**Background**

Photographers who carry a small technical camera for 65 x 90 mm film want a longer lens for portraits and distant views. The camera's bellows are short, and there is no shutter in the body. We need a large format lens with its own built-in shutter, which works without a battery. About 1,000 a year will be sold to people who use such cameras seriously. It is a premium product: quality comes before price, but every piece must earn its cost.

**Goals**

- Focal length 180 mm, within 5 mm; f/5.6 or faster, closing to f/32.
- An image circle of at least 100 mm at infinity.
- Exposures from 1 s to 1/500 s, each within 30 % of its marked time, and a setting that stays open while the release is held, for focusing.
- Fired by a finger with less than 5 N; if it has to be wound first, one thumb does it with less than 10 N.
- Works with electronic flash, and with flash bulbs that must be lit 15 to 22 ms early.
- 10,000 exposures between services.

**Constraints**

- At infinity, no more than 130 mm from the front of the lens board to the film.
- Mass up to 350 g and length up to 90 mm, both without a cap; nothing more than 42 mm from the lens axis.
- Fits a 2 mm lens board with a 34.6 mm hole. Takes M40.5 x 0.5 filters, a 3.5 mm coaxial flash plug (ISO 519) and a cable release (ISO 6053).
- Used outdoors in dry weather, with some dust, and carried in a bag. No stray light may reach the film.
- We are a precision-mechanics firm with machining, grinding, gear cutting, presswork and sheet cutting. Regular suppliers do casting, etching, moulding, sintering, springs, heat treatment, plating, engraving and optics.

The designer's answer:

**Fitting 180 mm into a short bellows**

The bellows decide the optics. An ordinary 180 mm lens stands roughly 180 mm from the film, and I have 130. So I put a converging group in front and a diverging group well behind it, which moves the rear principal plane out ahead of the glass. With five glasses, three in front and two behind, the curves give a focal length of 180.3 mm and 115.3 mm from board to film.

At f/5.5 the entering beam is 180.3 / 5.5 = 32.8 mm wide. The front glasses are therefore 36 mm across, and the spacer between them leaves 33 mm clear.

The shutter could sit in front of the glass, behind it, or between the groups. In front it must clear 33 mm; between the groups the beam has narrowed to 24 mm. Blades in front would have about 1.4 times as far to go, and 1/500 s is already the hard speed. So it goes in the middle, as a leaf shutter. The 34.6 mm board hole is that of a size 0 shutter, so I keep that standard's faces: M29.5 x 0.5 cell threads, seats 20 mm apart, a 24 mm opening and an M32.5 x 0.5 mount thread. Either cell then unscrews, which it must, as the rear barrel is wider than the board hole.

**Energy from the thumb, not the finger**

A shutter that is wound and fired by one press needs no cocking, but the finger must then supply all the energy. My mainspring has 36 coils of 0.5 mm wire and a rate of about 0.8 N/mm. It is stretched 0.5 mm at rest and 12.5 mm when latched, so it pulls 10 N and stores about 62 mJ. At 5 N that would take over 12 mm of finger travel, and shake the camera. So the thumb cocks a ring, and the finger only trips a latch.

Latched, the spring acts 18.8 mm from the axis and the thumb about 33 mm: 10 x 18.8 / 33 = 5.7 N, and perhaps 7.5 N with friction and the smaller springs. The latch carries about 10 N, so friction at 0.2 is 2 N; with its return spring I expect up to 3.5 N at the finger.

The cocking ring is 0.8 mm hard stainless spring steel, turning on the brass lens tube. As it runs back, one lobe lifts a pawl, whose lever and fork turn the blade ring through 10.3 degrees. That swings five blades by 37 degrees and clears 25.4 mm, more than the 24 mm opening. A second lobe drives them shut. The pawl folds aside during cocking, so the blades stay closed. It should drop behind its lobe at about 31.9 degrees, before the latch catches at 32.8; the other order would let a cocked shutter run down without exposing.

Blades and iris leaves are 0.05 mm spring steel, light and thin enough to overlap. The five iris leaves have bent slots, so that equal 6.8 degree steps of the aperture ring each halve the area.

**One second from a ring that wants to move at once**

While the blades stand open, a ramp on the ring must push a toothed sector aside, and the sector drives a gear train. The stages are 72:8, 30:8 and 25:8, or 105 to 1. The sector swings 21.8 degrees, so the last wheel makes 6.4 turns and its 11 teeth rock a pallet about 70 times. Without the 30:8 stage I would have about 19 beats, each nearly four times as long, and a pallet far too heavy for the few millimetres beside it.

The speed cam sets how much of that swing is used, and draws the pallet away for times shorter than 1/15 s. At 1/500 s the sector is out of reach. At B a small lever catches the ring with the blades open, after the retard has slowed it.

The retard also stops the ring with a blow, while the arm and its grip try to run on. A gusset over 35 degrees and a 3.5 mm radius brace the arm's root. I estimate 570 MPa there and up to 780 MPa at other corners, still to be tested.

**Two kinds of flash**

For electronic flash, a stud on the blade ring meets a silvered wire as the blades open. For bulbs, a peg bends the same wire toward the release, which closes the circuit as the latch lets go, and a second small escapement holds the ring back. I estimate a lead of 17 to 20 ms.

**Making a thousand**

Round parts are turned. The case, spacer, retainers, rear barrel and front plate are aluminium 6061-T6, anodised black to save mass and kill reflections. The front barrel is chromed brass, as its filter thread sees wear; the mount and the mechanism plate are brass. Glass bores have 0.04 mm of play.

Flat levers and rings are laser cut in one thickness each, which needs no tooling at 1,000 a year. Blades and leaves run to 5,000 each, enough for a blanking die. Gear teeth are hobbed, and the pinions are 42CrMo4, hardened, with ground pivots. Riveted studs that are struck have hard working ends and soft tails for riveting. The ABS grips and the LDPE cap are moulded. Glass, dowels, most screws and the peg's insulating tube are bought.

**Putting it together**

Posts go into the mechanism plate first, then blade ring, keeper and blades. The iris is laid in the case and shut in by a screwed cover, and the case is lowered over the plate. The flash socket is pressed in from the side. From the front follow the cable socket, gear train and bridge, flash delay, levers, cocking ring and mainspring, then speed cam, speed ring, front plate and collar. Two of the three clicks, the outer rings and the mount go on the back. The two cells, filled separately, screw in last. The cam's steps are trimmed on a shutter tester before that, while the collar can still be reached.

**Against the brief**

- Focal length: met, 180.3 mm against 175 to 185. Aperture: f/5.6 is just missed. The open iris leaves 23 mm, or about f/5.7 by ray trace, so its leaves must be cut back to 24 mm and the rays traced again; f/32 needs about 4 mm at the iris, to be tested.
- Image circle: to be tested; I expect 110 mm.
- Times: to be tested. I expect 0.98 s at the slow end and 2.2 to 2.6 ms at 1/500 s, depending on friction. The dry end of that is 30 % slow, right at the limit, so the moving parts must be made lighter or freer. 1/8 and 1/15 s depend most on play in the train and need the most trimming.
- Holding open: done by B with a locking cable release, if its lever always catches the ring, which is to be tested. There is no separate focusing lever.
- Cocking and firing forces: to be tested, at about 7.5 N and 3.5 N. The first part of the cocking stroke feels slack, at about 0.3 N.
- Flash: X is provided, its timing still to be tested. M is missed: it is not fit for sale until its bulb circuit is changed, as said below; the bulb lead is then to be tested.
- 10,000 exposures: to be tested. The mainspring's hooks, at an estimated 1,370 MPa, are what I would watch; that must first be checked against the wire's fatigue strength.
- Board to film: met, 115.3 mm of 130. Length: met, 77.3 mm of 90. Mass: met, 315 g of 350. Reach from the axis: met, 38 mm of 42, at the grips.
- Board and filter: met; the M32.5 mount passes the 34.6 mm hole, its ring clamps a 2 mm board, and the filter thread is M40.5 x 0.5. Cable release: the taper is drawn, but the pin's reach to the lever is to be tested. The flash plug's grip in its socket is to be tested.
- Dust and light: to be tested. Overlaps do the work, without gaskets, and the blades run dry. Carrying in a bag is to be tried too; the rear glass still lacks a cap.
- Cost: not costed.

Some other weak spots are still to be mended. A thumb that slips in the last 0.9 degrees before the latch fires the shutter; the pawl must drop closer to the latch. The cocking arm has no buffer at its stop, and must get one. At M, the release closes the flash contact even when uncocked. That one can't stay, as a bulb could go off in the hand that is fitting it. The model still has this unsafe circuit. Before the lens is sold, the bulb circuit must be made to stay open until a cocked shutter is fired, and be tried at M both at rest and while cocking. How is still to be worked out: the ring lifts the release by about 5 of its 8.5 degrees as it is cocked, so neither the release nor the ring's place can alone tell cocking from firing. As focusing at B still holds the circuit closed, the instructions say to fit a bulb only with the release let go. At 1 s and 1/30 s the retard starts with the blades only just at the edge of the open iris; its ramp must come later. The flash wire passes 0.15 mm from the delay pallet and is set by hand, as is the closing spring's leg over the mainspring's hook; both need a setting gauge.

design.py (build123d, millimetres) builds the pieces and their assembly, and ends with product, the parts list, where each made piece names the folder of its shop programs. Its other words: bodies: what moves as one, the first standing still; joins: how the copies of a body hold; joints: a tree, each at 0 in the pose drawn; loose: taken away before the rest moves; stops: copies that meet at the end of a range; couples: gears, screws, belts and cables; followers: pushed along until they touch; springs: their two ends; order: each copy with the way it comes from, and how far; show: about six seconds of the product at work; pushed: stays until it is moved on; bends: pressed aside as the other moves; yearly: how many are made in a year; spec: the ratings, loads, sizes and flows of such a product; turn: leaves its place by turning. Part 1 of 3:

FILE: design.py
"""Angles run anticlockwise from +x. A place is (radius, angle) about the lens axis.
A lever has its origin on its pivot, with x pointing away from the lens axis."""
from collections import namedtuple
from itertools import pairwise
from math import acos, atan2, copysign, cos, degrees, pi, radians, sin, sqrt, tan

from build123d import *


# Standard faces, all of pitch 0.5: size 0 cell and mounting threads, filter thread
PITCH, CELL_THREAD, MOUNT_THREAD, FILTER_THREAD = 0.5, 29.5, 32.5, 40.5
COLLAR_THREAD, RETAINER_THREAD, REAR_THREAD, RELIEF = 32.5, 38, 45, 1
PIN, POST, SCREW, SCREW_PITCH, SCREW_HOLE, HEAD, HEAD_H, HEAD_HOLE = 1.0, 1.5, 1.6, 0.35, 1.7, 2.4, 0.5, 2.7
SHIM, THIN, THICK, FOIL, PLAY, CLOSE, TIGHT = 0.5, 0.6, 0.8, 0.05, 0.05, 0.03, 0.02
PIN_SEAT, POST_SEAT = PIN - 0.01, POST - 0.01  # seats are reamed for ground pins
SHORT_PIN, MIDDLE_PIN, COUPLING_PIN_L, STUD_L = 1.5, 2, 3.2, 1.7
APERTURE_R = 12  # clear opening of a size 0 shutter

# Heights above the floor
CAP_FLOOR, FRONT_SEAT, RING_TOP, FOOT, BACK = 2, 24, 26.6, 26.7, 36.1
REAR_SEAT = FRONT_SEAT + 20  # size 0 seat spacing
SYNC_Z, APERTURE_Z, FLANGE_Z, FLANGE_T, FLANGE_RIM = 36.15, 36.85, 37.4, 0.8, 0.5
CAM_Z, COCKING_Z, LEVER_Z, BRIDGE_Z, SECTOR_Z, CARRIER_Z, FORK_Z, DECK = 26.05, 26.8, 27.7, 27.75, 29.95, 30.15, 30.35, 31
BLADE_RING_Z, KEEPER_Z, BLADE_Z, COVER_Z, LEDGE, IRIS_Z, FLOOR, FOIL_STEP = 31.97, 32.5, 33, 33.4, 34, 34.5, 35.15, 0.075

# Glass: diameter, then (vertex height over the cell's seat, radius, land radius) of each face
GLASS = {"Front element": (36, (-18, 72.5, 18), (-14.7, 418, 16.5)),  # index 1.511
         "Crown element": (36, (-14.2, 31.3, 18), (-6.4, 193, 18)),  # 1.519
         "Flint element": (36, (-6.4, 193, 18), (-4.6, 42.4, 14.3)),  # 1.699
         "Negative element": (37, (21.8, -22.4, 15), (25.2, -56.2, 18.5)),  # 1.552
         "Rear element": (42, (30.6, -87.3, 20), (34.8, -45.5, 21))}  # 1.640; focal length 180.3, back focus 74.7
GLASS_PLAY, RETAINER_R, RETAINER_H, SPACER_R = 0.04, 17.4, 2.4, 16.5

# Barrels, cap and mount
FRONT_R, SEAT_R, FRONT_L, REAR_L = 21, 15.3, FRONT_SEAT - CAP_FLOOR, 35.3
NECK_R, MIDDLE_R, MOUTH_R, REAR_STEPS = 15.9, 20, 23.6, (1.2, 8.6, 18.6, 25)
BAFFLES, BAFFLE_R, BAFFLE_STEP, BAFFLE_H, REAR_NOTCH_AT, NOTCH, NOTCH_DEPTH = 8, 20, 0.22, 4.7, 63, 1.2, 0.7
CAP_H, CAP_R, CAP_RIM_R, CAP_RIM_H, CAP_EDGE = 10.4, 22.3, 23.3, 1.7, 0.4
CAP_WALL, CAP_GRIP = 1.2, 0.2
FLANGE_R, MOUNT_LOCK = 19.7, (17.7, 305.5)
HUB_R, MOUNT_SCREW_R = 19.15, 17.55
MOUNT_SCREWS = [(MOUNT_SCREW_R, MOUNT_LOCK[1] + 60 + 120 * k) for k in range(3)]
BOARD_R, BOARD_H, BOARD_SPIGOT_R, BOARD_SPIGOT_H, BOARD_NOTCH_AT = 19.3, 2.8, 17.25, 0.8, 54  # spigot for the 34.6 board hole

# Case and mechanism plate
CASE_R, BORE_R, IRIS_ROOM_R, BLADE_ROOM_R, SHOULDER_R, RING_BORE = 28.55, 27, 23.85, 24.15, 17.1, 33.4
JOURNAL_R = (RING_BORE - PLAY) / 2  # the cocking ring and the speed cam turn on it
CASE_SCREWS, COVER_SCREWS, KEEPER_SCREWS = ([(r, first + 120 * k) for k in range(3)] for r, first in ((25.5, 110), (25.4, 40), (13.8, 20)))
FLASH_AT, FLASH_Z, KEY_Z, KEY_DEPTH = 222.5, 30.3, 33.75, 2.6
FLASH_D, FLASH_L, FLASH_SEAT, FLASH_MOUTH, INSULATOR_D, CONTACT_D = 3.7, 4.1, 3, 3, 2.3, 1.35
FLASH_FLOOR, PLUG_D, CONTACT_END_R, LUG_L, GLUE = 1, 0.7, 25.9, 0.9, 0.03
CABLE, CABLE_W, CABLE_SCREW_R, CABLE_FOOT = (32.7, 159), 4, 24.4, 1.8
CABLE_MOUTH, CABLE_THROAT, CABLE_TAPER = 3.35, 2.35, 28  # ISO 6053 taper thread of pitch 0.5 for a cable release; tapped in steps of one turn

# Scales: B, 1 ... 1/500 s and f/32 ... f/5.5, one step apart
STEP, POINTER_AT, TIMES, STOPS, SET_TIME = 6.8, 268.4, 11, 6, 5
TIME_TICKS = [POINTER_AT + STEP * (k - SET_TIME) for k in range(TIMES)]
STOP_TICKS = TIME_TICKS[3:3 + STOPS]
TICK_ROWS, TICK_BALL, TICK_DEPTH = ((TIME_TICKS, 27.6, 29.2), (STOP_TICKS, 31, 32.6)), 1, 0.12
SPEED_R, SPEED_H, SPEED_BORE_R, CAM_R, RIBS, GROOVE_W, GROOVE_DEPTH = 29, 4.5, 26.2, 28.1, 45, 1.3, 0.25
POINTER, POINTER_DEPTH = ((-0.95, -3.9), (0.95, -3.9), (0, -0.8)), 0.25
CAM_PINS, COLLAR_LOCK, KEYWAY_W, KEYWAY_DEPTH = [(27.15, 135), (27.15, 315)], (20.9, 90), 1.6, 1.3
RECESS_R, RING_LIP, WEB, COLLAR_SEAT, COLLAR_FLANGE, COLLAR_H, COLLAR_CLEAR = 27.7, 2, 0.55, 2, -1.5, 2.2, 0.45

# Rings on the back, and their clicks
IRIS_TURN, APERTURE_AT, RING_R, APERTURE_RING_R = STEP * (STOPS - 1), STOP_TICKS[-1], 27.8, 24
COUPLING_PINS, SERRATIONS = [(20.2, 234), (20.2, 241)], 14
SYNC_TURN, SYNC_RELIEF, TAB_AT, TAB_ROOT, TAB_W, TAB_L, TAB_BEND = 8, 12.5, 345.5, 29.2, 5.8, 3.2, (35, 2.4)  # it stands at X, and turns clockwise to M
STOP_SCREWS, STOP_HEAD, STOP_NECK, STOP_H, STOP_SLOT_W, STOP_SLOT_DEPTH = [(26.2, 324), (26.2, 135)], 2.7, 2.2, 1.6, 0.4, 0.3
STOP_BLANK, RUN_OUT_D, RUN_OUT = SCREW - 0.65 * SCREW_PITCH, 1.9, 0.45  # the plain shank above the rolled thread, and its room in the case
APERTURE_CLICK, SYNC_CLICK, SPEED_CLICK = (27, 196.5), (26, 291.4), (24, 190)
PEG, PEG_D, PEG_L, PEG_RIVET, SLEEVE_BORE, SLEEVE_L = (25.1, 208), 1.2, 8.4, (0.8, 1.4), 0.8, 3.5
CLICK_D, CLICK_L, CLICK_FLOOR, CLICK_SPRING_L, CLICK_SEAT, CLICK_DEPTH = 1.55, 2.6, 0.7, 2.4, 1.1, 2.7
CLICK_BORE, CLICK_SPRING_D, CLICK_WIRE = 0.85, 0.8, 0.16

# Grips under the ends of the arms: top and bottom are (inner radius, outer radius, inner width, outer width)
APERTURE_SCREW_R, COCKING_SCREW_R = 33.2, 32
Grip = namedtuple("Grip", "screw_r top bottom height heel toe channel lip")
GRIPS = {"Aperture grip": Grip(APERTURE_SCREW_R, (28.9, 37.8, 5.3, 4.3), (30.2, 37, 4.4, 3.4), 5.4, 4.5, 1.6, [(28, -2.1), (38, -1.6)], 0.45),
         "Cocking grip": Grip(COCKING_SCREW_R, (29.4, 37.8, 5, 4.2), (31.2, 36.9, 3.8, 3.2), 8.3, 3, 2.5, [(28, -1.55), (36.8, -1.15)], 1.3)}

# Iris leaves and shutter blades: corners as they lie wide open
BLADES, IRIS_AT, LEAF_PIVOT_R, LEAF_PIN, IRIS_OPEN_R, IRIS_RIM_R = 5, 40.5, 19.7, (14.5, -14), 11.5, 22.9
LEAF = [(21.5, 6), (22.8, -20), (22.8, -42), (22.5, -61), (15, -79), (13.8, -86), (14.5, -96), (13, -116), (8, -116), (8, -10), (13, 0), (18, 6)]
LEAF_SWINGS = (0, 10.5, 17.5, 22.4, 25.8, 28.2)  # each halves the opening
BLADES_AT, BLADE_PIVOT_R, BLADE_PIN_R, BLADE_TURN, BLADE_OPEN_R = 55, 22, 17.4, 10.3, 12.7  # they clear the iris 9 % short of their stop
BLADE = [(23.6, 4), (23.6, -5), (20.3, -27), (24, -45.5), (24, -50.5), (19, -64), (13.6, -81), (8, -81), (8, -12), (13.7, -4), (20, 5)]
BLADE_RING_BORE, BLADE_RING_R, GROOVE_R, DRIVE_R, DRIVE_D, DRIVE_RIVET, DRIVE_L = 32, 17.3, 19.5, 18.2, 1.8, (1.1, 1.8), 2.3

COCKING_AT, STROKE, LATCHED, ARM_W, BASE_R, TOOTH_R, WAIST_R = 312.3, 34.3, 32.8, 10, 18, 19.5, 16.2
GUSSET, ROOT_R, CORNER_R = 35, 3.5, 0.4  # degrees that the arm's gusset spans; radii at the arm's root and in the other loaded corners
SPRING_POST, SPRING_PIN, MAINSPRING_D, MAINSPRING_WIRE, MAINSPRING_Z = (25.16, 269), (25, 319.3), 3.3, 0.5, 29.3
MAINSPRING_COILS, MAINSPRING_PRELOAD = 36, 0.5  # 0.4 N at rest, 10 N latched
DROP, BULB_CATCH, RETARD_END, DELAY_END, LIFT_END = 8, 7.5, 9, 28.4, 30.8  # degrees short of home, at which a lobe's end or crest, or the bulb tooth, is under its follower
RISE, DWELL, RAMP, DELAY_RAMP, CLOSING, LIFT, BULB_RAKE = 5.5, 6, 2.2, 0.5, 7.5, 5, 1.4  # lengths of flanks and lands, in degrees
OPENER, FORK_W, HUB_D, HUB_SEAT, HUB_NOSE, HUB_BOSS_R = (23.5, 252), 3.7, 3.8, 2.8, 2.3, 2.2
PAWL_PIVOT, PAWL_TIP, TIP_R, PAWL_PIN, CLOSER, PAWL_FOLD = (2.7, -118), (18.7, 244.5), 0.6, (3.5, -84), (4.6, 76), 85  # the tip about the lens axis, the others about the opener's
DRIVE_PIN, FLASH_PIN = (DRIVE_R, OPENER[1] + BLADE_TURN / 2), (DRIVE_R, 238.5)
RELEASE, RELEASE_TURN, FINGER_W, FINGER_L, PAD_L, PAD_H, PAD_BEND = (22.6, 138), 8.5, 3, 13, 5, 2.2, (90, 1.6)
LATCH, RELEASE_PIN, BULB_PIN, RELEASE_ANCHOR = (18.5, 168), (22.4, 148.3), (20.2, 116), (26, 138)
POST_D, POST_COLLAR_D, POST_STEP = 2, 3, LEVER_Z + THIN + PLAY - DECK

# Retard: 72:8, 30:8 and 25:8 turn the star wheel 105 times as far as the sector
MODULE, SHIFT, BACKLASH, PINION_TEETH, SECTOR_TEETH, WHEEL_TEETH = 0.3, 0.3, 0.03, 8, 72, (30, 25)
SECTOR, SECTOR_ARM, SECTOR_SPAN, SECTOR_T, RETARD_R, ARBOR_RADII = (22.6, 13), 5, (-7.5, 27.5), 1, 19.65, (22.05, 22.05, 20.7)
PIVOT_D, PIVOT_L, WHEEL_BORE, PINION_W, ARBOR_L, STAFF_D, STAFF_SEAT = PIN - CLOSE, 0.85, 1.8, 1.3, 2.35, 3.2, 2.5
STAR_TEETH, STAR_R, STAR_ROOT_R, STAR_T, NIB_R, PALLET_L, PALLET_T = 11, 3.25, 2.25, 1, 3.2, 4.45, 1.5
NIB, PALLET_GAP = (NIB_R, 2.5 * 180 / STAR_TEETH), 0.25  # the star's tips pass the pallet's hub by this gap
PALLET_WAY, CARRIER, PALLET_OUT, CARRIER_PIN = 65, (20.9, 102), 9, (18.6, 89.5)
BRIDGE_R, PILLARS, PILLAR_D, STEADY_PINS = (19.5, 26.7), [(24.9, 5), (24.9, 104)], 3, [(25.7, 13), (25.7, 98)]
STEADY_FLOAT = 0.1  # each way, of the second steady pin in its slot
SHARES = (0.25, 1, 0.51, 0.28, 0.2, 0.145, 1, 0.4, 0.22, 0.085, 0)  # of the sector's swing, from B to 1/500 s, which takes 2.2 to 2.6 ms
PALLET_TIMES = 6  # the pallet works from B to 1/15 s
FOLLOWER_D, FOLLOWER_BODY_D, RIVET_D, LAND = 1.5, 2.6, 2, 0.8  # the cam's lands reach so many degrees each way

# Flash: at M the release closes the contact, and a second escapement holds the cocking ring back 18 ms while the bulb lights
DELAY, DELAY_ARM, NOSE_R, DELAY_R, DELAY_SPAN, DELAY_ARBOR_R, DELAY_WAY = (21.1, 209), 3.2, 0.5, 18.75, (-2.5, 22.5), 23.4, 104
DELAY_ANCHOR, DELAY_PIN, CONTACT_PIN, DELAY_STAR_Z = (21.5, 219), (25.1, 212.4), (20.8, 169), 28.5
CONTACT, CONTACT_WIRE, CONTACT_BEND_R = [(17.6, 225.7), (27.5, FLASH_AT), (23.7, 211), (24.6, 200), (26.3, 178), (23.6, 172), (23.6, 166.5)], 0.5, 0.8

Thread = namedtuple("Thread", "male d start stop relief pitch", defaults=[RELIEF, PITCH])


def polar(radius, angle):
    return Vector(radius * cos(radians(angle)), radius * sin(radians(angle)))


def bearing(point):
    return degrees(atan2(point.Y, point.X))


def spot(point):
    """The place of a point."""
    return point.length, bearing(point) % 360


def at(place, z=0):
    """A location at a place, with x pointing away from the lens axis."""
    return Rot(0, 0, place[1]) * Pos(place[0], 0, z)


def seen_from(pivot, place):
    """A place in the coordinates of the lever on that pivot."""
    return polar(place[0], place[1] - pivot[1]) - Vector(pivot[0], 0)


def swung(point, centre, angle):
    return centre + (point - centre).rotate(Axis.Z, angle)


def corner(a, b, opposite):
    """The angle between two sides of a triangle."""
    return degrees(acos((a * a + b * b - opposite * opposite) / (2 * a * b)))


def meshing(driver, radius, teeth, way=1):
    """The place, at a radius, of the pinion that a wheel drives."""
    return radius, driver[1] + way * corner(driver[0], radius, MODULE * (teeth + PINION_TEETH) / 2)


def turned(place, pivot, angle):
    """Where a place on a lever comes to."""
    return spot(swung(polar(*place), polar(*pivot), angle))


def trailing(pivot, arm, radius):
    """The place, at a radius, of a follower that trails its pivot as the cocking ring runs down."""
    return radius, pivot[1] - corner(pivot[0], radius, arm)


def round_the_axis(place, count=BLADES):
    return [(place[0], place[1] + 360 / count * k) for k in range(count)]


def glass_height(name, face, r):
    """Height of a glass's front (1) or rear (2) face at a radius."""
    vertex, radius, land = GLASS[name][face]
    return vertex + radius * (1 - sqrt(1 - (min(r, land) / radius) ** 2))


def glass_bore(name):
    return (GLASS[name][0] + GLASS_PLAY) / 2


# Places that follow from the sizes
ARBORS, DRIVERS = [], (SECTOR_TEETH, *WHEEL_TEETH)
for radius, teeth in zip(ARBOR_RADII, DRIVERS):
    ARBORS.append(meshing(ARBORS[-1] if ARBORS else SECTOR, radius, teeth))
DELAY_ARBOR = meshing(DELAY, DELAY_ARBOR_R, SECTOR_TEETH, -1)
*MESHES, DELAY_MESH = (bearing(polar(*b) - polar(*a)) for a, b in [*pairwise([SECTOR, *ARBORS]), (DELAY, DELAY_ARBOR)])
PALLET, DELAY_PALLET = (spot(polar(*star) + polar(PALLET_L, star[1] + way)) for star, way in ((ARBORS[2], PALLET_WAY), (DELAY_ARBOR, DELAY_WAY)))
PALLET_DRAWN = turned(PALLET, CARRIER, PALLET_OUT)
SECTOR_PIN, NOSE = trailing(SECTOR, SECTOR_ARM, RETARD_R + FOLLOWER_D / 2), trailing(DELAY, DELAY_ARM, DELAY_R + NOSE_R + PLAY)
SECTOR_SWING = corner(SECTOR[0], SECTOR_ARM, SECTOR_PIN[0]) - corner(SECTOR[0], SECTOR_ARM, BASE_R + PLAY + FOLLOWER_D / 2)
DELAY_SWING = corner(DELAY[0], DELAY_ARM, NOSE[0]) - corner(DELAY[0], DELAY_ARM, BASE_R + NOSE_R)
BLADE_SWING = 2 * corner(BLADE_PIVOT_R, seen_from((BLADE_PIVOT_R, 0), (BLADE_PIN_R, BLADE_TURN / 2)).length, BLADE_PIN_R)
FORK_AT = bearing(seen_from(OPENER, DRIVE_PIN))
OPENER_SWING = 2 * (180 - FORK_AT)
PAWL, CLOSER_PIN, PAWL_SPRING_PIN = (spot(polar(*OPENER) + polar(r, OPENER[1] + a)) for r, a in (PAWL_PIVOT, CLOSER, PAWL_PIN))
TIP_OPEN, CLOSER_OPEN = (turned(place, OPENER, OPENER_SWING) for place in (PAWL_TIP, CLOSER_PIN))
LEAF_SLOT = [swung(polar(LEAF_PIN[0], LEAF_PIN[1] - STEP * k), Vector(LEAF_PIVOT_R, 0), swing) for k, swing in enumerate(LEAF_SWINGS)]
SPEED_TURN = (-STEP * SET_TIME, STEP * (TIMES - 1 - SET_TIME))
CLICKS = [(APERTURE_CLICK, LEDGE), (SYNC_CLICK, COVER_Z), (SPEED_CLICK, CAM_Z - PLAY - CLICK_DEPTH)]  # and the height of each spring's seat
SETTINGS = [STEP * (k - SET_TIME) for k in range(TIMES)]

# Threads run from their open end to their shoulder
THREADS = {
    "Front barrel": [Thread(True, CELL_THREAD, 4, 0, 1.5), Thread(False, FILTER_THREAD, -FRONT_L, -18.6), Thread(False, RETAINER_THREAD, -18.6, -15)],
    "Rear barrel": [Thread(True, CELL_THREAD, -3, 0), Thread(False, REAR_THREAD, REAR_L, 29.3), Thread(False, RETAINER_THREAD, 25.4, 21.5)],
    "Retainer": [Thread(True, RETAINER_THREAD, 0, RETAINER_H, 0)],
    "Rear retainer": [Thread(True, REAR_THREAD, BAFFLE_H, 0, 0)],
    "Board ring": [Thread(False, MOUNT_THREAD, BOARD_H, 0, 0)],
    "Mount": [Thread(True, MOUNT_THREAD, REAR_SEAT - FLANGE_Z, FLANGE_T), Thread(False, CELL_THREAD, REAR_SEAT - FLANGE_Z, FLANGE_T + 1)],
    "Mechanism plate": [Thread(True, COLLAR_THREAD, FRONT_SEAT - 0.8 - DECK, -5.9, 0), Thread(False, CELL_THREAD, FRONT_SEAT - DECK, -2.2)],
    "Stop screw": [Thread(True, SCREW, -2.1, -SCREW_PITCH, 0, SCREW_PITCH)],
    "Collar": [Thread(False, COLLAR_THREAD, -COLLAR_CLEAR, -COLLAR_H, 0)]}

# Hairsprings: wire, coil radius, whole turns, preload, pivot, lowest height, then the pin that is pushed anticlockwise and the pin
# that is pushed clockwise, each as (body, place, diameter). One with a negative preload is unwound, and pushes the other way
COIL_GAP, TAIL_BEND, TAIL_R = 0.03, 45, 0.7  # the pawl's pin slides out onto a tail as the pawl folds; the tail is bent to clear the case
Hairspring = namedtuple("Hairspring", "wire radius turns preload pivot z first second tail", defaults=[0])
HAIRSPRINGS = {
    "Closing spring": Hairspring(0.4, 2.3, 1, 17, OPENER, 29.3, ("frame", SPRING_POST, POST), ("blade ring", DRIVE_PIN, DRIVE_D)),
    "Pawl spring": Hairspring(0.15, 2.15, 2, -90, OPENER, 28.61, ("frame", SPRING_POST, POST), ("pawl", PAWL_SPRING_PIN, PIN), tail=0.8),
    "Release spring": Hairspring(0.5, 1.9, 1, 20, RELEASE, 29.65, ("release", RELEASE_PIN, PIN), ("frame", RELEASE_ANCHOR, PIN)),
    "Bulb spring": Hairspring(0.2, 1.75, 2, 45, RELEASE, 28.65, ("frame", RELEASE_ANCHOR, PIN), ("bulb", BULB_PIN, PIN)),
    "Sector spring": Hairspring(0.35, 1.9, 2, 52, SECTOR, 28.78, ("frame", STEADY_PINS[0], PIN), ("sector", SECTOR_PIN, FOLLOWER_BODY_D)),
    "Carrier spring": Hairspring(0.35, 1.9, 1, 20, CARRIER, 29, ("frame", STEADY_PINS[1], PIN), ("carrier", CARRIER_PIN, PIN)),
    "Delay spring": Hairspring(0.25, 1.75, 2, 60, DELAY, 28.65, ("frame", DELAY_ANCHOR, PIN), ("delay", DELAY_PIN, PIN))}


# Sketch elements
def half_section(*points):
    """The section of a turned piece, from (radius, height) corners."""
    with BuildSketch(Plane.XZ) as section:
        Polygon(*points, align=None)
    return section.sketch


def threaded(thread):
    """Corners along a thread, with its lead-in and its relief."""
    r, depth, way = thread.d / 2, 0.6 * thread.pitch, 1 if thread.stop > thread.start else -1
    corners = [(r - depth, thread.start), (r, thread.start + depth * way)] if thread.male else [(r, thread.start)]
    corners.append((r, thread.stop - thread.relief * way))
    if thread.relief:
        root = r - depth - PLAY if thread.male else r + PLAY
        corners += [(root, thread.stop - thread.relief * way), (root, thread.stop)]
    return corners


def outline(*places, mode=Mode.ADD):
    points = [polar(*place) for place in places]
    anticlockwise = sum(a.cross(b).Z for a, b in pairwise(points + points[:1])) > 0
    Polygon(*(points if anticlockwise else points[::-1]), align=None, mode=mode)


def band(inner, outer, start, end, mode=Mode.ADD):
    """A part of a ring, between two angles."""
    arcs = [Edge.make_circle(r, start_angle=start, end_angle=end) for r in (inner, outer)]
    ends = [Edge.make_line(polar(inner, a), polar(outer, a)) for a in (start, end)]
    add(Face(Wire([arcs[1], ends[1], arcs[0], ends[0]])), mode=mode)

def arc_slot(place, turn, width, mode=Mode.SUBTRACT):
    """The slot in which a pin at a place turns about the lens axis."""
    start, end = sorted((place[1], place[1] + turn))
    SlotArc(Edge.make_circle(place[0], start_angle=start, end_angle=end), width, mode=mode)

def link(a, radius_a, b, radius_b, mode=Mode.ADD):
    """Two round ends and the web between them."""
    a, b = Vector(a), Vector(b)
    way, flare = bearing(b - a), degrees(acos((radius_a - radius_b) / (b - a).length))
    outline(*(spot(end + polar(r, way + side * flare)) for end, r, side in ((a, radius_a, -1), (b, radius_b, -1), (b, radius_b, 1), (a, radius_a, 1))), mode=mode)
    for end, r in ((a, radius_a), (b, radius_b)):
        with Locations(end):
            Circle(r, mode=mode)


def holes(d, *places):
    with Locations(*(place if isinstance(place, Vector) else polar(*place) for place in places)):
        Circle(d / 2, mode=Mode.SUBTRACT)


def bores(d, places, low, high):
    """Holes along the lens axis, between two heights."""
    with Locations(*(at(place, (low + high) / 2) for place in places)):
        Cylinder(d / 2, high - low, mode=Mode.SUBTRACT)


def countersinks(places, z, up=True):
    with Locations(*(at(place, z) * Rot(0 if up else 180, 0, 0) for place in places)):
        CounterSinkHole(SCREW_HOLE / 2, HEAD / 2, THICK, 90)


def tip_radius(teeth, shift):
    return MODULE * (teeth / 2 + 1 + shift)


def gear(teeth, shift):
    """An involute wheel of 20 degrees, with a tooth on +x."""
    base, root, tip = MODULE * teeth / 2 * cos(radians(20)), MODULE * (teeth / 2 - 1.25 + shift), tip_radius(teeth, shift)
    radii = (max(base, root), (max(base, root) + tip) / 2, tip)
    involute = [tan(a) - a for a in (radians(20), *(acos(base / r) for r in radii))]
    half = [degrees((pi / 2 + 2 * shift * tan(radians(20)) - BACKLASH / MODULE) / teeth + involute[0] - i) for i in involute[1:]]
    with BuildLine() as tooth:
        for side in (-1, 1):
            ThreePointArc(*(polar(r, side * a) for r, a in zip(radii, half)))
            if root < base:
                Line(polar(root, side * half[0]), polar(base, side * half[0]))
        CenterArc((0, 0), tip, -half[2], 2 * half[2])
        CenterArc((0, 0), root, half[0], 360 / teeth - 2 * half[0])
    return Face(Wire([edge.rotate(Axis.Z, 360 / teeth * k) for k in range(teeth) for edge in tooth.edges()]))


def folded(flange, width, thickness, angle, radius):
    """A bend that starts on the y axis and turns up, and the flange that follows it."""
    axis = Axis((0, 0, thickness + radius), (0, -1, 0))
    with BuildPart() as bend:
        with BuildSketch(Plane.YZ):
            Rectangle(width, thickness, align=(Align.CENTER, Align.MIN))
        revolve(axis=axis, revolution_arc=angle)
        extrude(flange.rotate(axis, angle), thickness)
    return bend.part


# Optics
def make_glass(name):
    d, *faces = GLASS[name]
    with BuildPart() as glass:
        with BuildSketch(Plane.XZ):
            with BuildLine():
                for face, (_, _, land) in enumerate(faces, 1):
                    ThreePointArc(*((r, glass_height(name, face, r)) for r in (0, land / 2, land)))
                    if land < d / 2:
                        Line(*((r, glass_height(name, face, r)) for r in (land, d / 2)))
                for r in (0, d / 2):
                    Line(*((r, glass_height(name, face, r)) for face in (1, 2)))
            make_face()
        revolve(axis=Axis.Z)
    return glass.part


def make_front_barrel():
    cell, filter_ring, retainer = THREADS["Front barrel"]
    bore, seat = glass_bore("Flint element"), glass_height("Flint element", 2, 18)
    with BuildPart() as barrel:
        revolve(half_section(*threaded(cell), (SEAT_R, 0), (SEAT_R, -0.9), (FRONT_R - 0.4, -0.9), (FRONT_R, -1.3),  # neck
                             (FRONT_R, 0.3 - FRONT_L), (FRONT_R - 0.3, -FRONT_L), *threaded(filter_ring), *threaded(retainer),
                             (bore, retainer.stop), (bore, seat), (14, seat), (12.8, cell.start)), Axis.Z)
    return barrel.part


def make_spacer():
    length = glass_height("Crown element", 1, SPACER_R) - glass_height("Front element", 2, SPACER_R)
    with BuildPart() as spacer:
        with BuildSketch():
            Circle(GLASS["Crown element"][0] / 2)
            Circle(SPACER_R, mode=Mode.SUBTRACT)
        extrude(amount=length)
    return spacer.part


def spanner_slots(thread):
    with BuildSketch() as slots:
        with PolarLocations(thread.d / 2 - 0.8, 2):
            SlotCenterToCenter(2, NOTCH)
    return slots.sketch


def make_retainer():  # one for each cell
    with BuildPart() as ring:
        revolve(half_section(*threaded(THREADS["Retainer"][0]), (RETAINER_R, RETAINER_H), (RETAINER_R, 0)), Axis.Z)
        extrude(Pos(0, 0, RETAINER_H) * spanner_slots(*THREADS["Retainer"]), -NOTCH_DEPTH, mode=Mode.SUBTRACT)
    return ring.part


def make_rear_barrel():
    cell, mouth, retainer = THREADS["Rear barrel"]
    neck, middle, step, rim = REAR_STEPS
    inner, inner_seat = glass_bore("Negative element"), glass_height("Negative element", 1, 18)
    outer, outer_seat = glass_bore("Rear element"), glass_height("Rear element", 1, 21)
    with BuildPart() as barrel:
        revolve(half_section(*threaded(cell), (NECK_R, 0), (NECK_R, neck), (MIDDLE_R, middle), (MIDDLE_R, step), (MIDDLE_R + 0.2, step),
                             (MOUTH_R, rim), (MOUTH_R, REAR_L - 0.3), (MOUTH_R - 0.3, REAR_L), *threaded(mouth),
                             (outer, mouth.stop), (outer, outer_seat), (19.8, outer_seat), (19.8, retainer.start), *threaded(retainer),  # seats
                             (inner, retainer.stop), (inner, inner_seat), (15, inner_seat), (12.6, cell.start)), Axis.Z)
    return barrel.part


def make_rear_retainer():
    steps = [(BAFFLE_R + BAFFLE_STEP * k, BAFFLE_H * (k + end) / BAFFLES) for k in range(BAFFLES) for end in (0, 1)]
    with BuildPart() as ring:  # the steps trap stray light
        revolve(half_section(*threaded(THREADS["Rear retainer"][0]), *steps), Axis.Z)
        extrude(Pos(0, 0, BAFFLE_H) * spanner_slots(*THREADS["Rear retainer"]), -NOTCH_DEPTH, mode=Mode.SUBTRACT)
    return ring.part


def make_cap():
    inner, rib = FRONT_R + 0.15, 0.6
    with BuildPart() as cap:
        with PolarLocations(FRONT_R - CAP_GRIP + rib, 6):  # ribs grip the front barrel
            Cylinder(rib, CAP_H - 2, align=(Align.CENTER, Align.CENTER, Align.MIN))
        fillet(cap.edges().group_by(Axis.Z)[-1], 0.5)
        revolve(half_section((0, 0), (CAP_RIM_R - CAP_EDGE, 0), (CAP_RIM_R, CAP_EDGE), (CAP_RIM_R - 0.05, CAP_RIM_H), (CAP_R + 0.55, CAP_RIM_H + 0.1),
                             (CAP_R + 0.2, CAP_RIM_H + 0.9), (CAP_R, CAP_H), (inner + 0.1, CAP_H), (inner, CAP_FLOOR),
                             (inner - 1.2, CAP_FLOOR), (inner - 1.3, CAP_WALL), (0, CAP_WALL)), Axis.Z)
    return cap.part


def board_ring_notches():
    with BuildSketch() as notches:
        with PolarLocations(BOARD_R, 4):
            SlotOverall(3.4, NOTCH)
    return notches.sketch


def make_board_ring():
    r = MOUNT_THREAD / 2
    with BuildPart() as ring:
        revolve(half_section((r, 0), (BOARD_SPIGOT_R, 0), (BOARD_SPIGOT_R, BOARD_SPIGOT_H), (BOARD_R, BOARD_SPIGOT_H), (BOARD_R, 1.4),
                             (r + 0.5, BOARD_H), (r, BOARD_H)), Axis.Z)
        extrude(board_ring_notches(), BOARD_H, mode=Mode.SUBTRACT)
    return ring.part


def mount_notch():
    """It takes the head of the screw that keys the shutter."""
    with BuildSketch() as notch:
        link(polar(*MOUNT_LOCK), HEAD / 2 + PLAY, polar(FLANGE_R + 1, MOUNT_LOCK[1]), HEAD / 2 + PLAY)
    return notch.sketch


def make_mount():  # a plain spigot centres it in the case, and three screws draw its flange down
    (board, cell), spigot, end = THREADS["Mount"], (MOUNT_THREAD - CLOSE) / 2, FLOOR + PLAY - FLANGE_Z
    rim = FLANGE_T - FLANGE_RIM  # the rim laps over the aperture ring; on the case's hub the flange is thicker
    with BuildPart() as mount:
        revolve(half_section(*threaded(board), (FLANGE_R, FLANGE_T), (FLANGE_R, rim), (HUB_R, rim), (HUB_R, 0), (spigot, 0), (spigot, end),
                             (APERTURE_R + 0.3, end), (APERTURE_R + 0.3, cell.stop), *threaded(cell)[::-1]), Axis.Z)
        extrude(mount_notch(), FLANGE_T, mode=Mode.SUBTRACT)
        countersinks(MOUNT_SCREWS, FLANGE_T)
    return mount.part


# Shutter frame
def case_notches():
    """The openings in the front rim: for the cocking arm, the release and the cable socket."""
    pressed = FINGER_W / 2 + (CASE_R - RELEASE[0]) * tan(radians(RELEASE_TURN))
    with BuildSketch() as levers:
        arm = degrees(atan2(ARM_W / 2, CASE_R))
        band(BORE_R - 2, CASE_R + 2, COCKING_AT - arm, COCKING_AT + STROKE + arm)
        with Locations(at((CASE_R - 1, RELEASE[1])) * Pos(0, (FINGER_W / 2 - pressed) / 2)):
            Rectangle(6, FINGER_W / 2 + pressed)
    with BuildSketch() as socket:
        with Locations(at((CASE_R - 1, CABLE[1]))):
            Rectangle(6, CABLE_W + PLAY)
    return [(levers.sketch, LEVER_Z), (socket.sketch, DECK)]


def peg_slot():
    with BuildSketch() as slot:
        arc_slot(PEG, -SYNC_TURN, PEG_D + 0.2, Mode.ADD)
    return slot.sketch


def coupling_slot():
    """Its ends stop the iris."""
    with BuildSketch() as slot:
        arc_slot(COUPLING_PINS[1], COUPLING_PINS[0][1] - COUPLING_PINS[1][1] - IRIS_TURN, PIN + 0.15, Mode.ADD)
    return slot.sketch


def make_case():
    bore, hub, foot, ledge, floor = MOUNT_THREAD / 2, FLANGE_Z - BACK, FOOT - BACK, LEDGE - BACK, FLOOR - BACK
    with BuildPart() as case:
        revolve(half_section((bore, hub), (bore, floor), (IRIS_ROOM_R, floor), (IRIS_ROOM_R, ledge), (BORE_R, ledge), (BORE_R, foot), (CASE_R, foot),
                             (CASE_R, -0.2), (CASE_R - 0.2, 0), (HUB_R, 0), (HUB_R, hub)), Axis.Z)
        for notch, top in case_notches():
            extrude(notch.moved(Pos(0, 0, foot)), top - FOOT, mode=Mode.SUBTRACT)
        extrude(peg_slot() + coupling_slot(), ledge, mode=Mode.SUBTRACT)
        bores(SCREW_HOLE, CASE_SCREWS, ledge, 0)
        bores(HEAD_HOLE, CASE_SCREWS, -THIN, 0)
        bores(CLICK_D, [APERTURE_CLICK, SYNC_CLICK], ledge, 0)
        bores(SCREW, [*STOP_SCREWS, *COVER_SCREWS, *MOUNT_SCREWS, MOUNT_LOCK], ledge, hub)
        bores(RUN_OUT_D, STOP_SCREWS, -RUN_OUT, 0)
        bores(PIN_SEAT, LEAF_PIVOTS, floor, 0)
        for d, z, depth in ((FLASH_SEAT, FLASH_Z, 1.6), (SCREW, KEY_Z, KEY_DEPTH)):
            with Locations(at((CASE_R - depth / 2, FLASH_AT), z - BACK)):
                Cylinder(d / 2, depth + 0.1, rotation=(0, 90, 0), mode=Mode.SUBTRACT)
        for angles, low, high in TICK_ROWS:
            with BuildPart(mode=Mode.PRIVATE) as tick:
                with BuildSketch(Plane.XZ):
                    SlotCenterToCenter(high - low, TICK_BALL, rotation=90)
                    split(bisect_by=Plane.YZ)
                revolve(axis=Axis.Z)
            with Locations(*(at((CASE_R + TICK_BALL / 2 - TICK_DEPTH, a), (low + high) / 2 - BACK) for a in angles)):
                add(tick.part, mode=Mode.SUBTRACT)
    return case.part


def key_notch():
    with BuildSketch() as notch:
        link(polar(BORE_R - 0.1, FLASH_AT), SCREW_HOLE / 2, polar(CASE_R, FLASH_AT), SCREW_HOLE / 2)
    return notch.sketch


def plate_slots():
    """For the blade ring's studs, the sync peg and the key screw."""
    with BuildSketch() as slots:
        for place in (DRIVE_PIN, FLASH_PIN):  # their ends stop the blades
            arc_slot(place, -BLADE_TURN, DRIVE_D + 2 * PLAY, Mode.ADD)
        add([peg_slot(), key_notch()])
    return slots.sketch


LEAF_PIVOTS, LEAF_PINS = round_the_axis((LEAF_PIVOT_R, IRIS_AT)), round_the_axis((LEAF_PIN[0], IRIS_AT + LEAF_PIN[1]))
BLADE_PIVOTS, BLADE_PINS = round_the_axis((BLADE_PIVOT_R, BLADES_AT)), round_the_axis((BLADE_PIN_R, BLADES_AT + BLADE_TURN / 2))
PLATE_TAPPED = [*CASE_SCREWS, *PILLARS, (CABLE_SCREW_R, CABLE[1])]
PLATE_REAMED = {POST_D: [RELEASE, DELAY], POST: [SECTOR, CARRIER, DELAY_PALLET], POST_SEAT: [SPRING_POST, OPENER], PIN: ARBORS,
                PIN_SEAT: [*BLADE_PIVOTS, *STEADY_PINS, RELEASE_ANCHOR, DELAY_ANCHOR, DELAY_ARBOR]}
BLADE_JOURNAL_R, GROOVE_FLOOR, WAIST = (BLADE_RING_BORE - PLAY) / 2, BLADE_RING_Z - TIGHT - DECK, MAINSPRING_Z - 1.1 - DECK


def make_mechanism_plate():
    collar, cell = THREADS["Mechanism plate"]
    r, rim, back, land = BORE_R - PLAY / 2, COVER_Z - DECK, BLADE_Z - DECK, KEEPER_Z - DECK
    shoulder, hub = COCKING_Z + THICK + PLAY - DECK, CAM_Z - PLAY - DECK
    with BuildPart() as plate:
        revolve(half_section(*threaded(collar), (COLLAR_THREAD / 2, hub), (JOURNAL_R, hub), (JOURNAL_R, shoulder), (SHOULDER_R, shoulder),
                             (SHOULDER_R, WAIST), (WAIST_R, WAIST), (WAIST_R, 0),  # room for the stretched mainspring
                             (r, 0), (r, rim), (BLADE_ROOM_R, rim), (BLADE_ROOM_R, back), (GROOVE_R, back),
                             (GROOVE_R, GROOVE_FLOOR), (BLADE_JOURNAL_R, GROOVE_FLOOR), (BLADE_JOURNAL_R, land), (APERTURE_R, land),
                             (APERTURE_R + 0.6, cell.stop), *threaded(cell)[::-1], (SEAT_R + 0.1, cell.start), (SEAT_R + 0.1, collar.start)), Axis.Z)
        extrude(plate_slots(), rim, mode=Mode.SUBTRACT)
        for d, places in {SCREW: PLATE_TAPPED, **PLATE_REAMED}.items():
            bores(d, places, 0, rim)
        bores(SCREW, KEEPER_SCREWS, cell.stop, land)
    return plate.part


def post_keyway():
    """Open to the rim; it keys the front plate on the mainspring's post."""
    with BuildSketch() as keyway:
        link(polar(*SPRING_POST), KEYWAY_W / 2, polar(SPEED_BORE_R, SPRING_POST[1]), KEYWAY_W / 2)
    return keyway.sketch


def make_front_plate():
    bore, r, lip, low = (COLLAR_THREAD + PLAY) / 2, SPEED_BORE_R - PLAY, RING_TOP - RING_LIP - CAM_Z, RING_TOP - SPEED_H + 0.25 - CAM_Z
    with BuildPart() as plate:
        revolve(half_section((bore, 0), (17.6, 0), (17.6, -0.15), (r, -0.15), (r, lip), (RECESS_R - 0.1, lip), (RECESS_R - 0.1, low + 0.3), (RECESS_R - 0.4, low),
                             (22.3, low), (22.3, -COLLAR_SEAT), (18.4, -COLLAR_SEAT), (18.4, -WEB), (bore, -WEB)), Axis.Z)
        bores(CLICK_D, [SPEED_CLICK], -CLICK_DEPTH, 0)
        extrude(post_keyway(), -KEYWAY_DEPTH, mode=Mode.SUBTRACT)
        bores(SCREW, [COLLAR_LOCK], -COLLAR_SEAT, 0)
    return plate.part


COLLAR_NOTCH_D, COLLAR_NOTCHES = 3, round_the_axis((COLLAR_LOCK[0] + 0.2, COLLAR_LOCK[1]), 12)


def make_collar():  # its counterbore clears the end of the plate's thread
    r = COLLAR_THREAD / 2
    with BuildPart() as collar:
        revolve(half_section((r + 0.3, 0), (r + 0.3, -COLLAR_CLEAR), *threaded(*THREADS["Collar"]), (20.4, -COLLAR_H), (20.4, COLLAR_FLANGE), (18.3, COLLAR_FLANGE), (18.3, 0)), Axis.Z)
        bores(COLLAR_NOTCH_D, COLLAR_NOTCHES, -COLLAR_H, 0)  # notches for the lock screw's head
    return collar.part


CABLE_CONE_L = (CABLE_MOUTH - CABLE_THROAT) / 2 / tan(radians(CABLE_TAPER / 2))


def make_cable_socket():
    r, wall, toe = CABLE_W / 2, BORE_R - CABLE[0], CABLE_SCREW_R - 2 - CABLE[0]
    with BuildPart() as socket:
        with BuildSketch() as side:
            Circle(r)
            Polygon((r, 0), (r, r), (toe, r), (toe, r - CABLE_FOOT), (wall, r - CABLE_FOOT), (wall, -r), (0, -r), align=None)  # foot
            fillet(side.vertices().sort_by_distance((wall, r - CABLE_FOOT))[0], 1)
            Circle(CABLE_THROAT / 2, mode=Mode.SUBTRACT)
        extrude(amount=r, both=True)
        with Locations((0, 0, CABLE_CONE_L / 2 - r)):
            Cone(CABLE_MOUTH / 2, CABLE_THROAT / 2, CABLE_CONE_L, mode=Mode.SUBTRACT)
        with Locations((CABLE_SCREW_R - CABLE[0], 0)):
            Cylinder(SCREW_HOLE / 2, 2 * CABLE_W, rotation=(90, 0, 0), mode=Mode.SUBTRACT)
    return socket.part

# Flash: an ISO 519 coaxial socket. Each piece has its origin on the outside of the case.
# The earth returns through the closing spring or the release spring, the plate and the case, whose fits are masked in anodising.
def make_flash_sleeve():
    r, seat, mouth, bore, wall = FLASH_D / 2, (FLASH_SEAT + TIGHT) / 2, FLASH_MOUTH / 2, INSULATOR_D / 2, BORE_R + PLAY - CASE_R
    with BuildPart() as sleeve:
        revolve(half_section((bore, wall), (seat, wall), (seat, 0), (r, 0), (r, FLASH_L), (mouth, FLASH_L), (mouth, FLASH_FLOOR), (bore, FLASH_FLOOR)), Axis.Z)
    return sleeve.part


def tube(outer, inner, low, high):
    with BuildPart() as piece:
        revolve(half_section((inner / 2, low), (outer / 2, low), (outer / 2, high), (inner / 2, high)), Axis.Z)
    return piece.part


def make_flash_insulator():
    return tube(INSULATOR_D - GLUE, CONTACT_D, BORE_R + PLAY - CASE_R, FLASH_L - 0.2)


def lug_step():
    """The wire is soldered into this step."""
    with BuildSketch() as step:
        with Locations((-(CONTACT_WIRE + GLUE) / 2, 0)):
            Rectangle(2, 3 * CONTACT_D, align=(Align.MIN, Align.CENTER))
    return step.sketch


def flash_contact_blank(stock=0):
    r, plug, end = (CONTACT_D - GLUE + stock) / 2, PLUG_D / 2, CONTACT_END_R - CASE_R
    with BuildPart() as blank:
        revolve(half_section((0, end), (r, end), (r, FLASH_L), (plug, FLASH_L), (plug, FLASH_FLOOR), (0, FLASH_FLOOR)), Axis.Z)
    return blank.part


def make_flash_contact():
    with BuildPart() as contact:
        add(flash_contact_blank())
        extrude(Pos(0, 0, CONTACT_END_R - CASE_R) * lug_step(), LUG_L, mode=Mode.SUBTRACT)
    return contact.part


def contact_path():
    return Wire(FilletPolyline(*(polar(*place) for place in CONTACT), radius=CONTACT_BEND_R).edges())


def make_contact_wire():  # the flash stud earths its short leg at full opening, the release its long leg at M; silvered, and set by bending
    path = contact_path()
    with BuildPart() as wire:
        with BuildSketch(Plane(path @ 0, z_dir=path % 0)):
            Circle(CONTACT_WIRE / 2)
        sweep(path=path)
    return wire.part


def make_sync_peg(riveted=True):  # at X it holds the delay sector off; at M it bends the contact wire toward the release; there is no self-timer
    r, tip, step = PEG_D / 2, (SLEEVE_BORE - GLUE) / 2, SLEEVE_L - PEG_L
    with BuildPart() as peg:  # riveted against its shoulder in the sync ring
        revolve(half_section((0, -PEG_L), (tip, -PEG_L), (tip, step), (r, step), (r, 0), *rivet_end(PEG_RIVET, THIN, riveted)), Axis.Z)
    return peg.part


def make_peg_sleeve():  # glued on the peg's tip with epoxy, it insulates the peg from the contact wire
    return tube(PEG_D, SLEEVE_BORE, -PEG_L, SLEEVE_L - PEG_L)


# Rings on the back
def aperture_ring_flat():
    first, last = APERTURE_CLICK[1] - 2.5, 250
    with BuildSketch() as flat:
        Circle(APERTURE_RING_R)
        band(HUB_R, RING_R, first, last)
        outline((HUB_R, first), (APERTURE_RING_R, first - 22), (RING_R, first))
        outline((HUB_R, last), (RING_R, last), (APERTURE_RING_R, last + 6))
        with Locations(Rot(0, 0, APERTURE_AT)):
            Polygon((23, -3.2), (29, -2), (37.2, -1.6), (37.2, 1.6), (29, 2), (23, 3.2), align=None)
        with PolarLocations(APERTURE_CLICK[0] + 0.5, SERRATIONS, APERTURE_CLICK[1], SERRATIONS * STEP / 2):
            SlotCenterToCenter(1, 0.9, mode=Mode.SUBTRACT)
        Circle(HUB_R + 0.1, mode=Mode.SUBTRACT)
        holes(PIN + PLAY, *COUPLING_PINS)
    return flat.sketch


def make_aperture_ring():
    with BuildPart() as ring:
        extrude(aperture_ring_flat(), THICK)
        countersinks([(APERTURE_SCREW_R, APERTURE_AT)], THICK)
    return ring.part


def sync_ring_flat():
    (radius, near), (_, far) = STOP_SCREWS
    neck, cut = degrees(STOP_NECK / 2 / radius), radius - STOP_NECK / 2 - PLAY
    with BuildSketch() as flat:
        Circle(RING_R)
        for inner, start, end in ((cut, near - SYNC_RELIEF, TAB_AT), (cut, far - neck, far + neck + SYNC_TURN),  # stops
                                  (26.05, 174, 226), (26.6, 236, 243)):
            band(inner, RING_R + 1, start, end, Mode.SUBTRACT)
        with Locations(Rot(0, 0, TAB_AT)):
            Polygon((24, -4.6), (28, -TAB_W / 2), (TAB_ROOT, -TAB_W / 2), (TAB_ROOT, TAB_W / 2), (28, TAB_W / 2), (24, 4.6), align=None)
        Circle(HUB_R + 0.1, mode=Mode.SUBTRACT)
        band(HUB_R - 1, 21, COUPLING_PINS[0][1] - IRIS_TURN - 2, COUPLING_PINS[1][1] + SYNC_TURN + 2, Mode.SUBTRACT)
        holes(CLICK_SEAT, SYNC_CLICK, (SYNC_CLICK[0], SYNC_CLICK[1] + SYNC_TURN))
        with Locations(polar(*PEG)):
            Circle(1.5 * PEG_RIVET[0])  # an ear round the peg's rivet
    return flat.sketch


def sync_tab():
    with BuildSketch() as tab:
        Rectangle(TAB_L, TAB_W, align=(Align.MIN, Align.CENTER))
        with Locations((TAB_L, 0)), GridLocations(0, 1.15, 1, 4):
            Circle(0.3, mode=Mode.SUBTRACT)
        holes(1.4, (1.4, 0))
    return tab.sketch


def make_sync_ring():
    with BuildPart() as ring:
        extrude(sync_ring_flat(), THIN)
        rivet_holes(PEG_RIVET, [at(PEG, THIN)])
        add(folded(sync_tab(), TAB_W, THIN, *TAB_BEND).moved(at((TAB_ROOT, TAB_AT), THIN) * Rot(180, 0, 0)))
    return ring.part


def make_stop_screw():
    thread, neck, head = THREADS["Stop screw"][0], STOP_NECK / 2, STOP_H - THIN
    with BuildPart() as screw:
        revolve(half_section((0, thread.start), (SCREW / 2, thread.start), (SCREW / 2, thread.stop), (STOP_BLANK / 2, thread.stop), (STOP_BLANK / 2, 0),
                             (neck, 0), (neck, head), (STOP_HEAD / 2, head), (STOP_HEAD / 2, STOP_H), (0, STOP_H)), Axis.Z)
        with Locations((0, 0, STOP_H)):
            Box(2 * HEAD, STOP_SLOT_W, 2 * STOP_SLOT_DEPTH, mode=Mode.SUBTRACT)
    return screw.part


def make_click_pin():  # origin at its tip
    r = (CLICK_D - PLAY) / 2
    with BuildPart() as pin:
        revolve(half_section((0, 0), (0.2, 0), (r, 0.2 - r), (r, -CLICK_L), (CLICK_BORE / 2, -CLICK_L), (CLICK_BORE / 2, -CLICK_FLOOR), (0, -CLICK_FLOOR)), Axis.Z)
    return pin.part


def make_click_spring():
    return tube(CLICK_SPRING_D, CLICK_SPRING_D - 2 * CLICK_WIRE, 0, CLICK_SPRING_L)


def grip_body(grip):
    """With its origin under the arm, on the screw."""
    with BuildPart() as body:
        for z, (inner, outer, wide, narrow) in ((grip.lip, grip.top), (-grip.height, grip.bottom)):
            with BuildSketch(Plane((-grip.screw_r, 0, z))):
                Polygon((inner, -wide / 2), (outer, -narrow / 2), (outer, narrow / 2), (inner, wide / 2), align=None)
        loft(ruled=True)
        for end, radius in ((0, grip.heel), (-1, grip.toe)):
            fillet(body.edges().filter_by(Axis.Y).group_by(Axis.Z)[0].sort_by(Axis.X)[end], radius)
        fillet([e for e in body.edges() if abs(e.center().Y) > 1 and e.center().Z < grip.lip - 0.1], 0.6)
    return body.part


def make_grip(name):
    grip = GRIPS[name]
    with BuildPart() as body:
        add(grip_body(grip))
        with BuildSketch(Plane((-grip.screw_r, 0, 0))):
            Polygon(*grip.channel, *((x, -y) for x, y in grip.channel[::-1]), align=None)
        extrude(amount=grip.lip, mode=Mode.SUBTRACT)
        bores(1.3, [(0, 0)], -4, 0)  # the screw forms its own thread
    return body.part


# Iris and shutter blades
def foil(corners, open_r, pivot_r, slot):
    """A leaf or blade, with its origin on its pivot."""
    with BuildPart() as leaf:
        with BuildSketch(Pos(-pivot_r, 0)) as shape:
            outline(*corners)
            Circle(open_r, mode=Mode.SUBTRACT)
            fillet(shape.vertices(), 0.6)
            holes(PIN + 0.06, (pivot_r, 0))
            SlotArc(slot, PIN + 0.08, mode=Mode.SUBTRACT)
        extrude(amount=FOIL)
    return leaf.part


def make_iris_leaf():  # its slot bends so that equal steps of the ring give equal stops; the hollow in its tail clears the next leaf's pin
    first, *stops, last = LEAF_SLOT
    with BuildLine() as slot:
        FilletPolyline(first + (first - stops[0]) * 0.1, *stops, last + (last - stops[-1]) * 0.1, radius=3)
    return foil(LEAF, IRIS_OPEN_R, LEAF_PIVOT_R, slot.wire())


def make_shutter_blade():
    pivot, pin = Vector(BLADE_PIVOT_R, 0), polar(BLADE_PIN_R, -BLADE_TURN / 2)
    return foil(BLADE, BLADE_OPEN_R, BLADE_PIVOT_R, Edge.make_line(pivot + (pin - pivot) * 0.9, pivot + (pin - pivot) * 1.04))


def make_iris_plate():
    with BuildPart() as plate:
        with BuildSketch():
            Circle(IRIS_ROOM_R - 0.1)
            Circle(APERTURE_R + 0.2, mode=Mode.SUBTRACT)
            for place in LEAF_PIVOTS:
                arc_slot(place, IRIS_TURN, PIN + 0.4)
            holes(PIN_SEAT, *LEAF_PINS, *COUPLING_PINS)
        extrude(amount=THIN)
    return plate.part


def make_iris_spacer():  # the iris plate runs on it, clear of the leaves
    return tube(2 * IRIS_ROOM_R - 0.1, 2 * IRIS_RIM_R, 0, IRIS_Z - LEDGE)


def iris_cover_flat():
    with BuildSketch() as flat:
        Circle(BORE_R - PLAY)
        Circle(APERTURE_R, mode=Mode.SUBTRACT)
        for places, turn in ((LEAF_PINS, IRIS_TURN), (BLADE_PINS, BLADE_TURN)):
            for place in places:
                arc_slot(place, -turn, PIN + 0.4)
        add([peg_slot(), key_notch()], mode=Mode.SUBTRACT)
        holes(PIN + 0.3, *BLADE_PIVOTS, *LEAF_PIVOTS)
        holes(SCREW_HOLE, *CASE_SCREWS)
        link(polar(*SYNC_CLICK), CLICK_D / 2, polar(CASE_R, SYNC_CLICK[1]), CLICK_D / 2, Mode.SUBTRACT)
    return flat.sketch


def make_iris_cover():
    with BuildPart() as cover:
        extrude(iris_cover_flat(), THIN)
        countersinks(COVER_SCREWS, 0, up=False)
    return cover.part


def blade_ring_flat():
    with BuildSketch() as flat:
        Circle(BLADE_RING_R)
        for _, angle in BLADE_PINS:
            outline((BLADE_RING_R - 0.5, angle - 9), (BLADE_PIN_R + 1.1, angle - 2), (BLADE_PIN_R + 1.1, angle + 2), (BLADE_RING_R - 0.5, angle + 9))
        first, last = FLASH_PIN[1] - 3, DRIVE_PIN[1] + 5
        band(BLADE_RING_R - 0.5, GROOVE_R - 0.15, first, last)
        Circle(BLADE_RING_BORE / 2, mode=Mode.SUBTRACT)
        holes(PIN_SEAT, *BLADE_PINS)
    return flat.sketch


def rivet_holes(rivet, places):
    with Locations(*places):
        CounterSinkHole(rivet[0] / 2, rivet[1] / 2, counter_sink_angle=90)


def rivet_end(rivet, thickness, riveted):
    """The corners of a stud's shank, before or after it is spread in its countersink."""
    r, head = rivet[0] / 2, rivet[1] / 2
    end = thickness + (head - r) ** 2 * (head + 2 * r) / (3 * r * r)
    return [(r, 0), *([(r, thickness + r - head), (head, thickness), (0, thickness)] if riveted else [(r, end), (0, end)])]


def make_blade_ring():
    with BuildPart() as ring:
        extrude(blade_ring_flat(), SHIM)
        rivet_holes(DRIVE_RIVET, [at(place, SHIM) for place in (DRIVE_PIN, FLASH_PIN)])
    return ring.part


def make_ring_stud(riveted=True, stock=0):  # one for the fork, one for the flash contact
    r = (DRIVE_D + stock) / 2
    with BuildPart() as stud:
        revolve(half_section((0, -DRIVE_L), (r, -DRIVE_L), (r, 0), *rivet_end(DRIVE_RIVET, SHIM, riveted)), Axis.Z)
    return stud.part


def keeper_flat():
    with BuildSketch() as flat:
        Circle(GROOVE_R - 0.1)
        Circle(APERTURE_R, mode=Mode.SUBTRACT)
        for place in BLADE_PINS:
            arc_slot(place, -BLADE_TURN, PIN + 0.6)
    return flat.sketch


def make_keeper():  # holds the blade ring in its groove; the blades lie on it
    with BuildPart() as keeper:
        extrude(keeper_flat(), SHIM)
        countersinks(KEEPER_SCREWS, SHIM)
    return keeper.part


# Drive and release
# Lobes as they stand at rest: top radius, angles of foot, crest and end, radii that round the foot and the crest
OPENING_END, RETARD_CREST, DELAY_CREST, LIFT_CREST = TIP_OPEN[1] - DROP, SECTOR_PIN[1] - RETARD_END, NOSE[1] - DELAY_END, PALLET_DRAWN[1] - LIFT_END
LOBES = [(TIP_OPEN[0] - TIP_R, OPENING_END - DWELL - RISE, OPENING_END - DWELL, OPENING_END, 2, 0.6),  # throws the blades open; the pawl drops behind it before the latch catches
         (RETARD_R, RETARD_CREST - RAMP, RETARD_CREST, SECTOR_PIN[1] + 3, 0.3, 1.2),  # lifts the sector while they stand open
         (DELAY_R, DELAY_CREST - DELAY_RAMP, DELAY_CREST, NOSE[1] + 3, 0.1, 0.3)]  # lifts the delay sector before they open
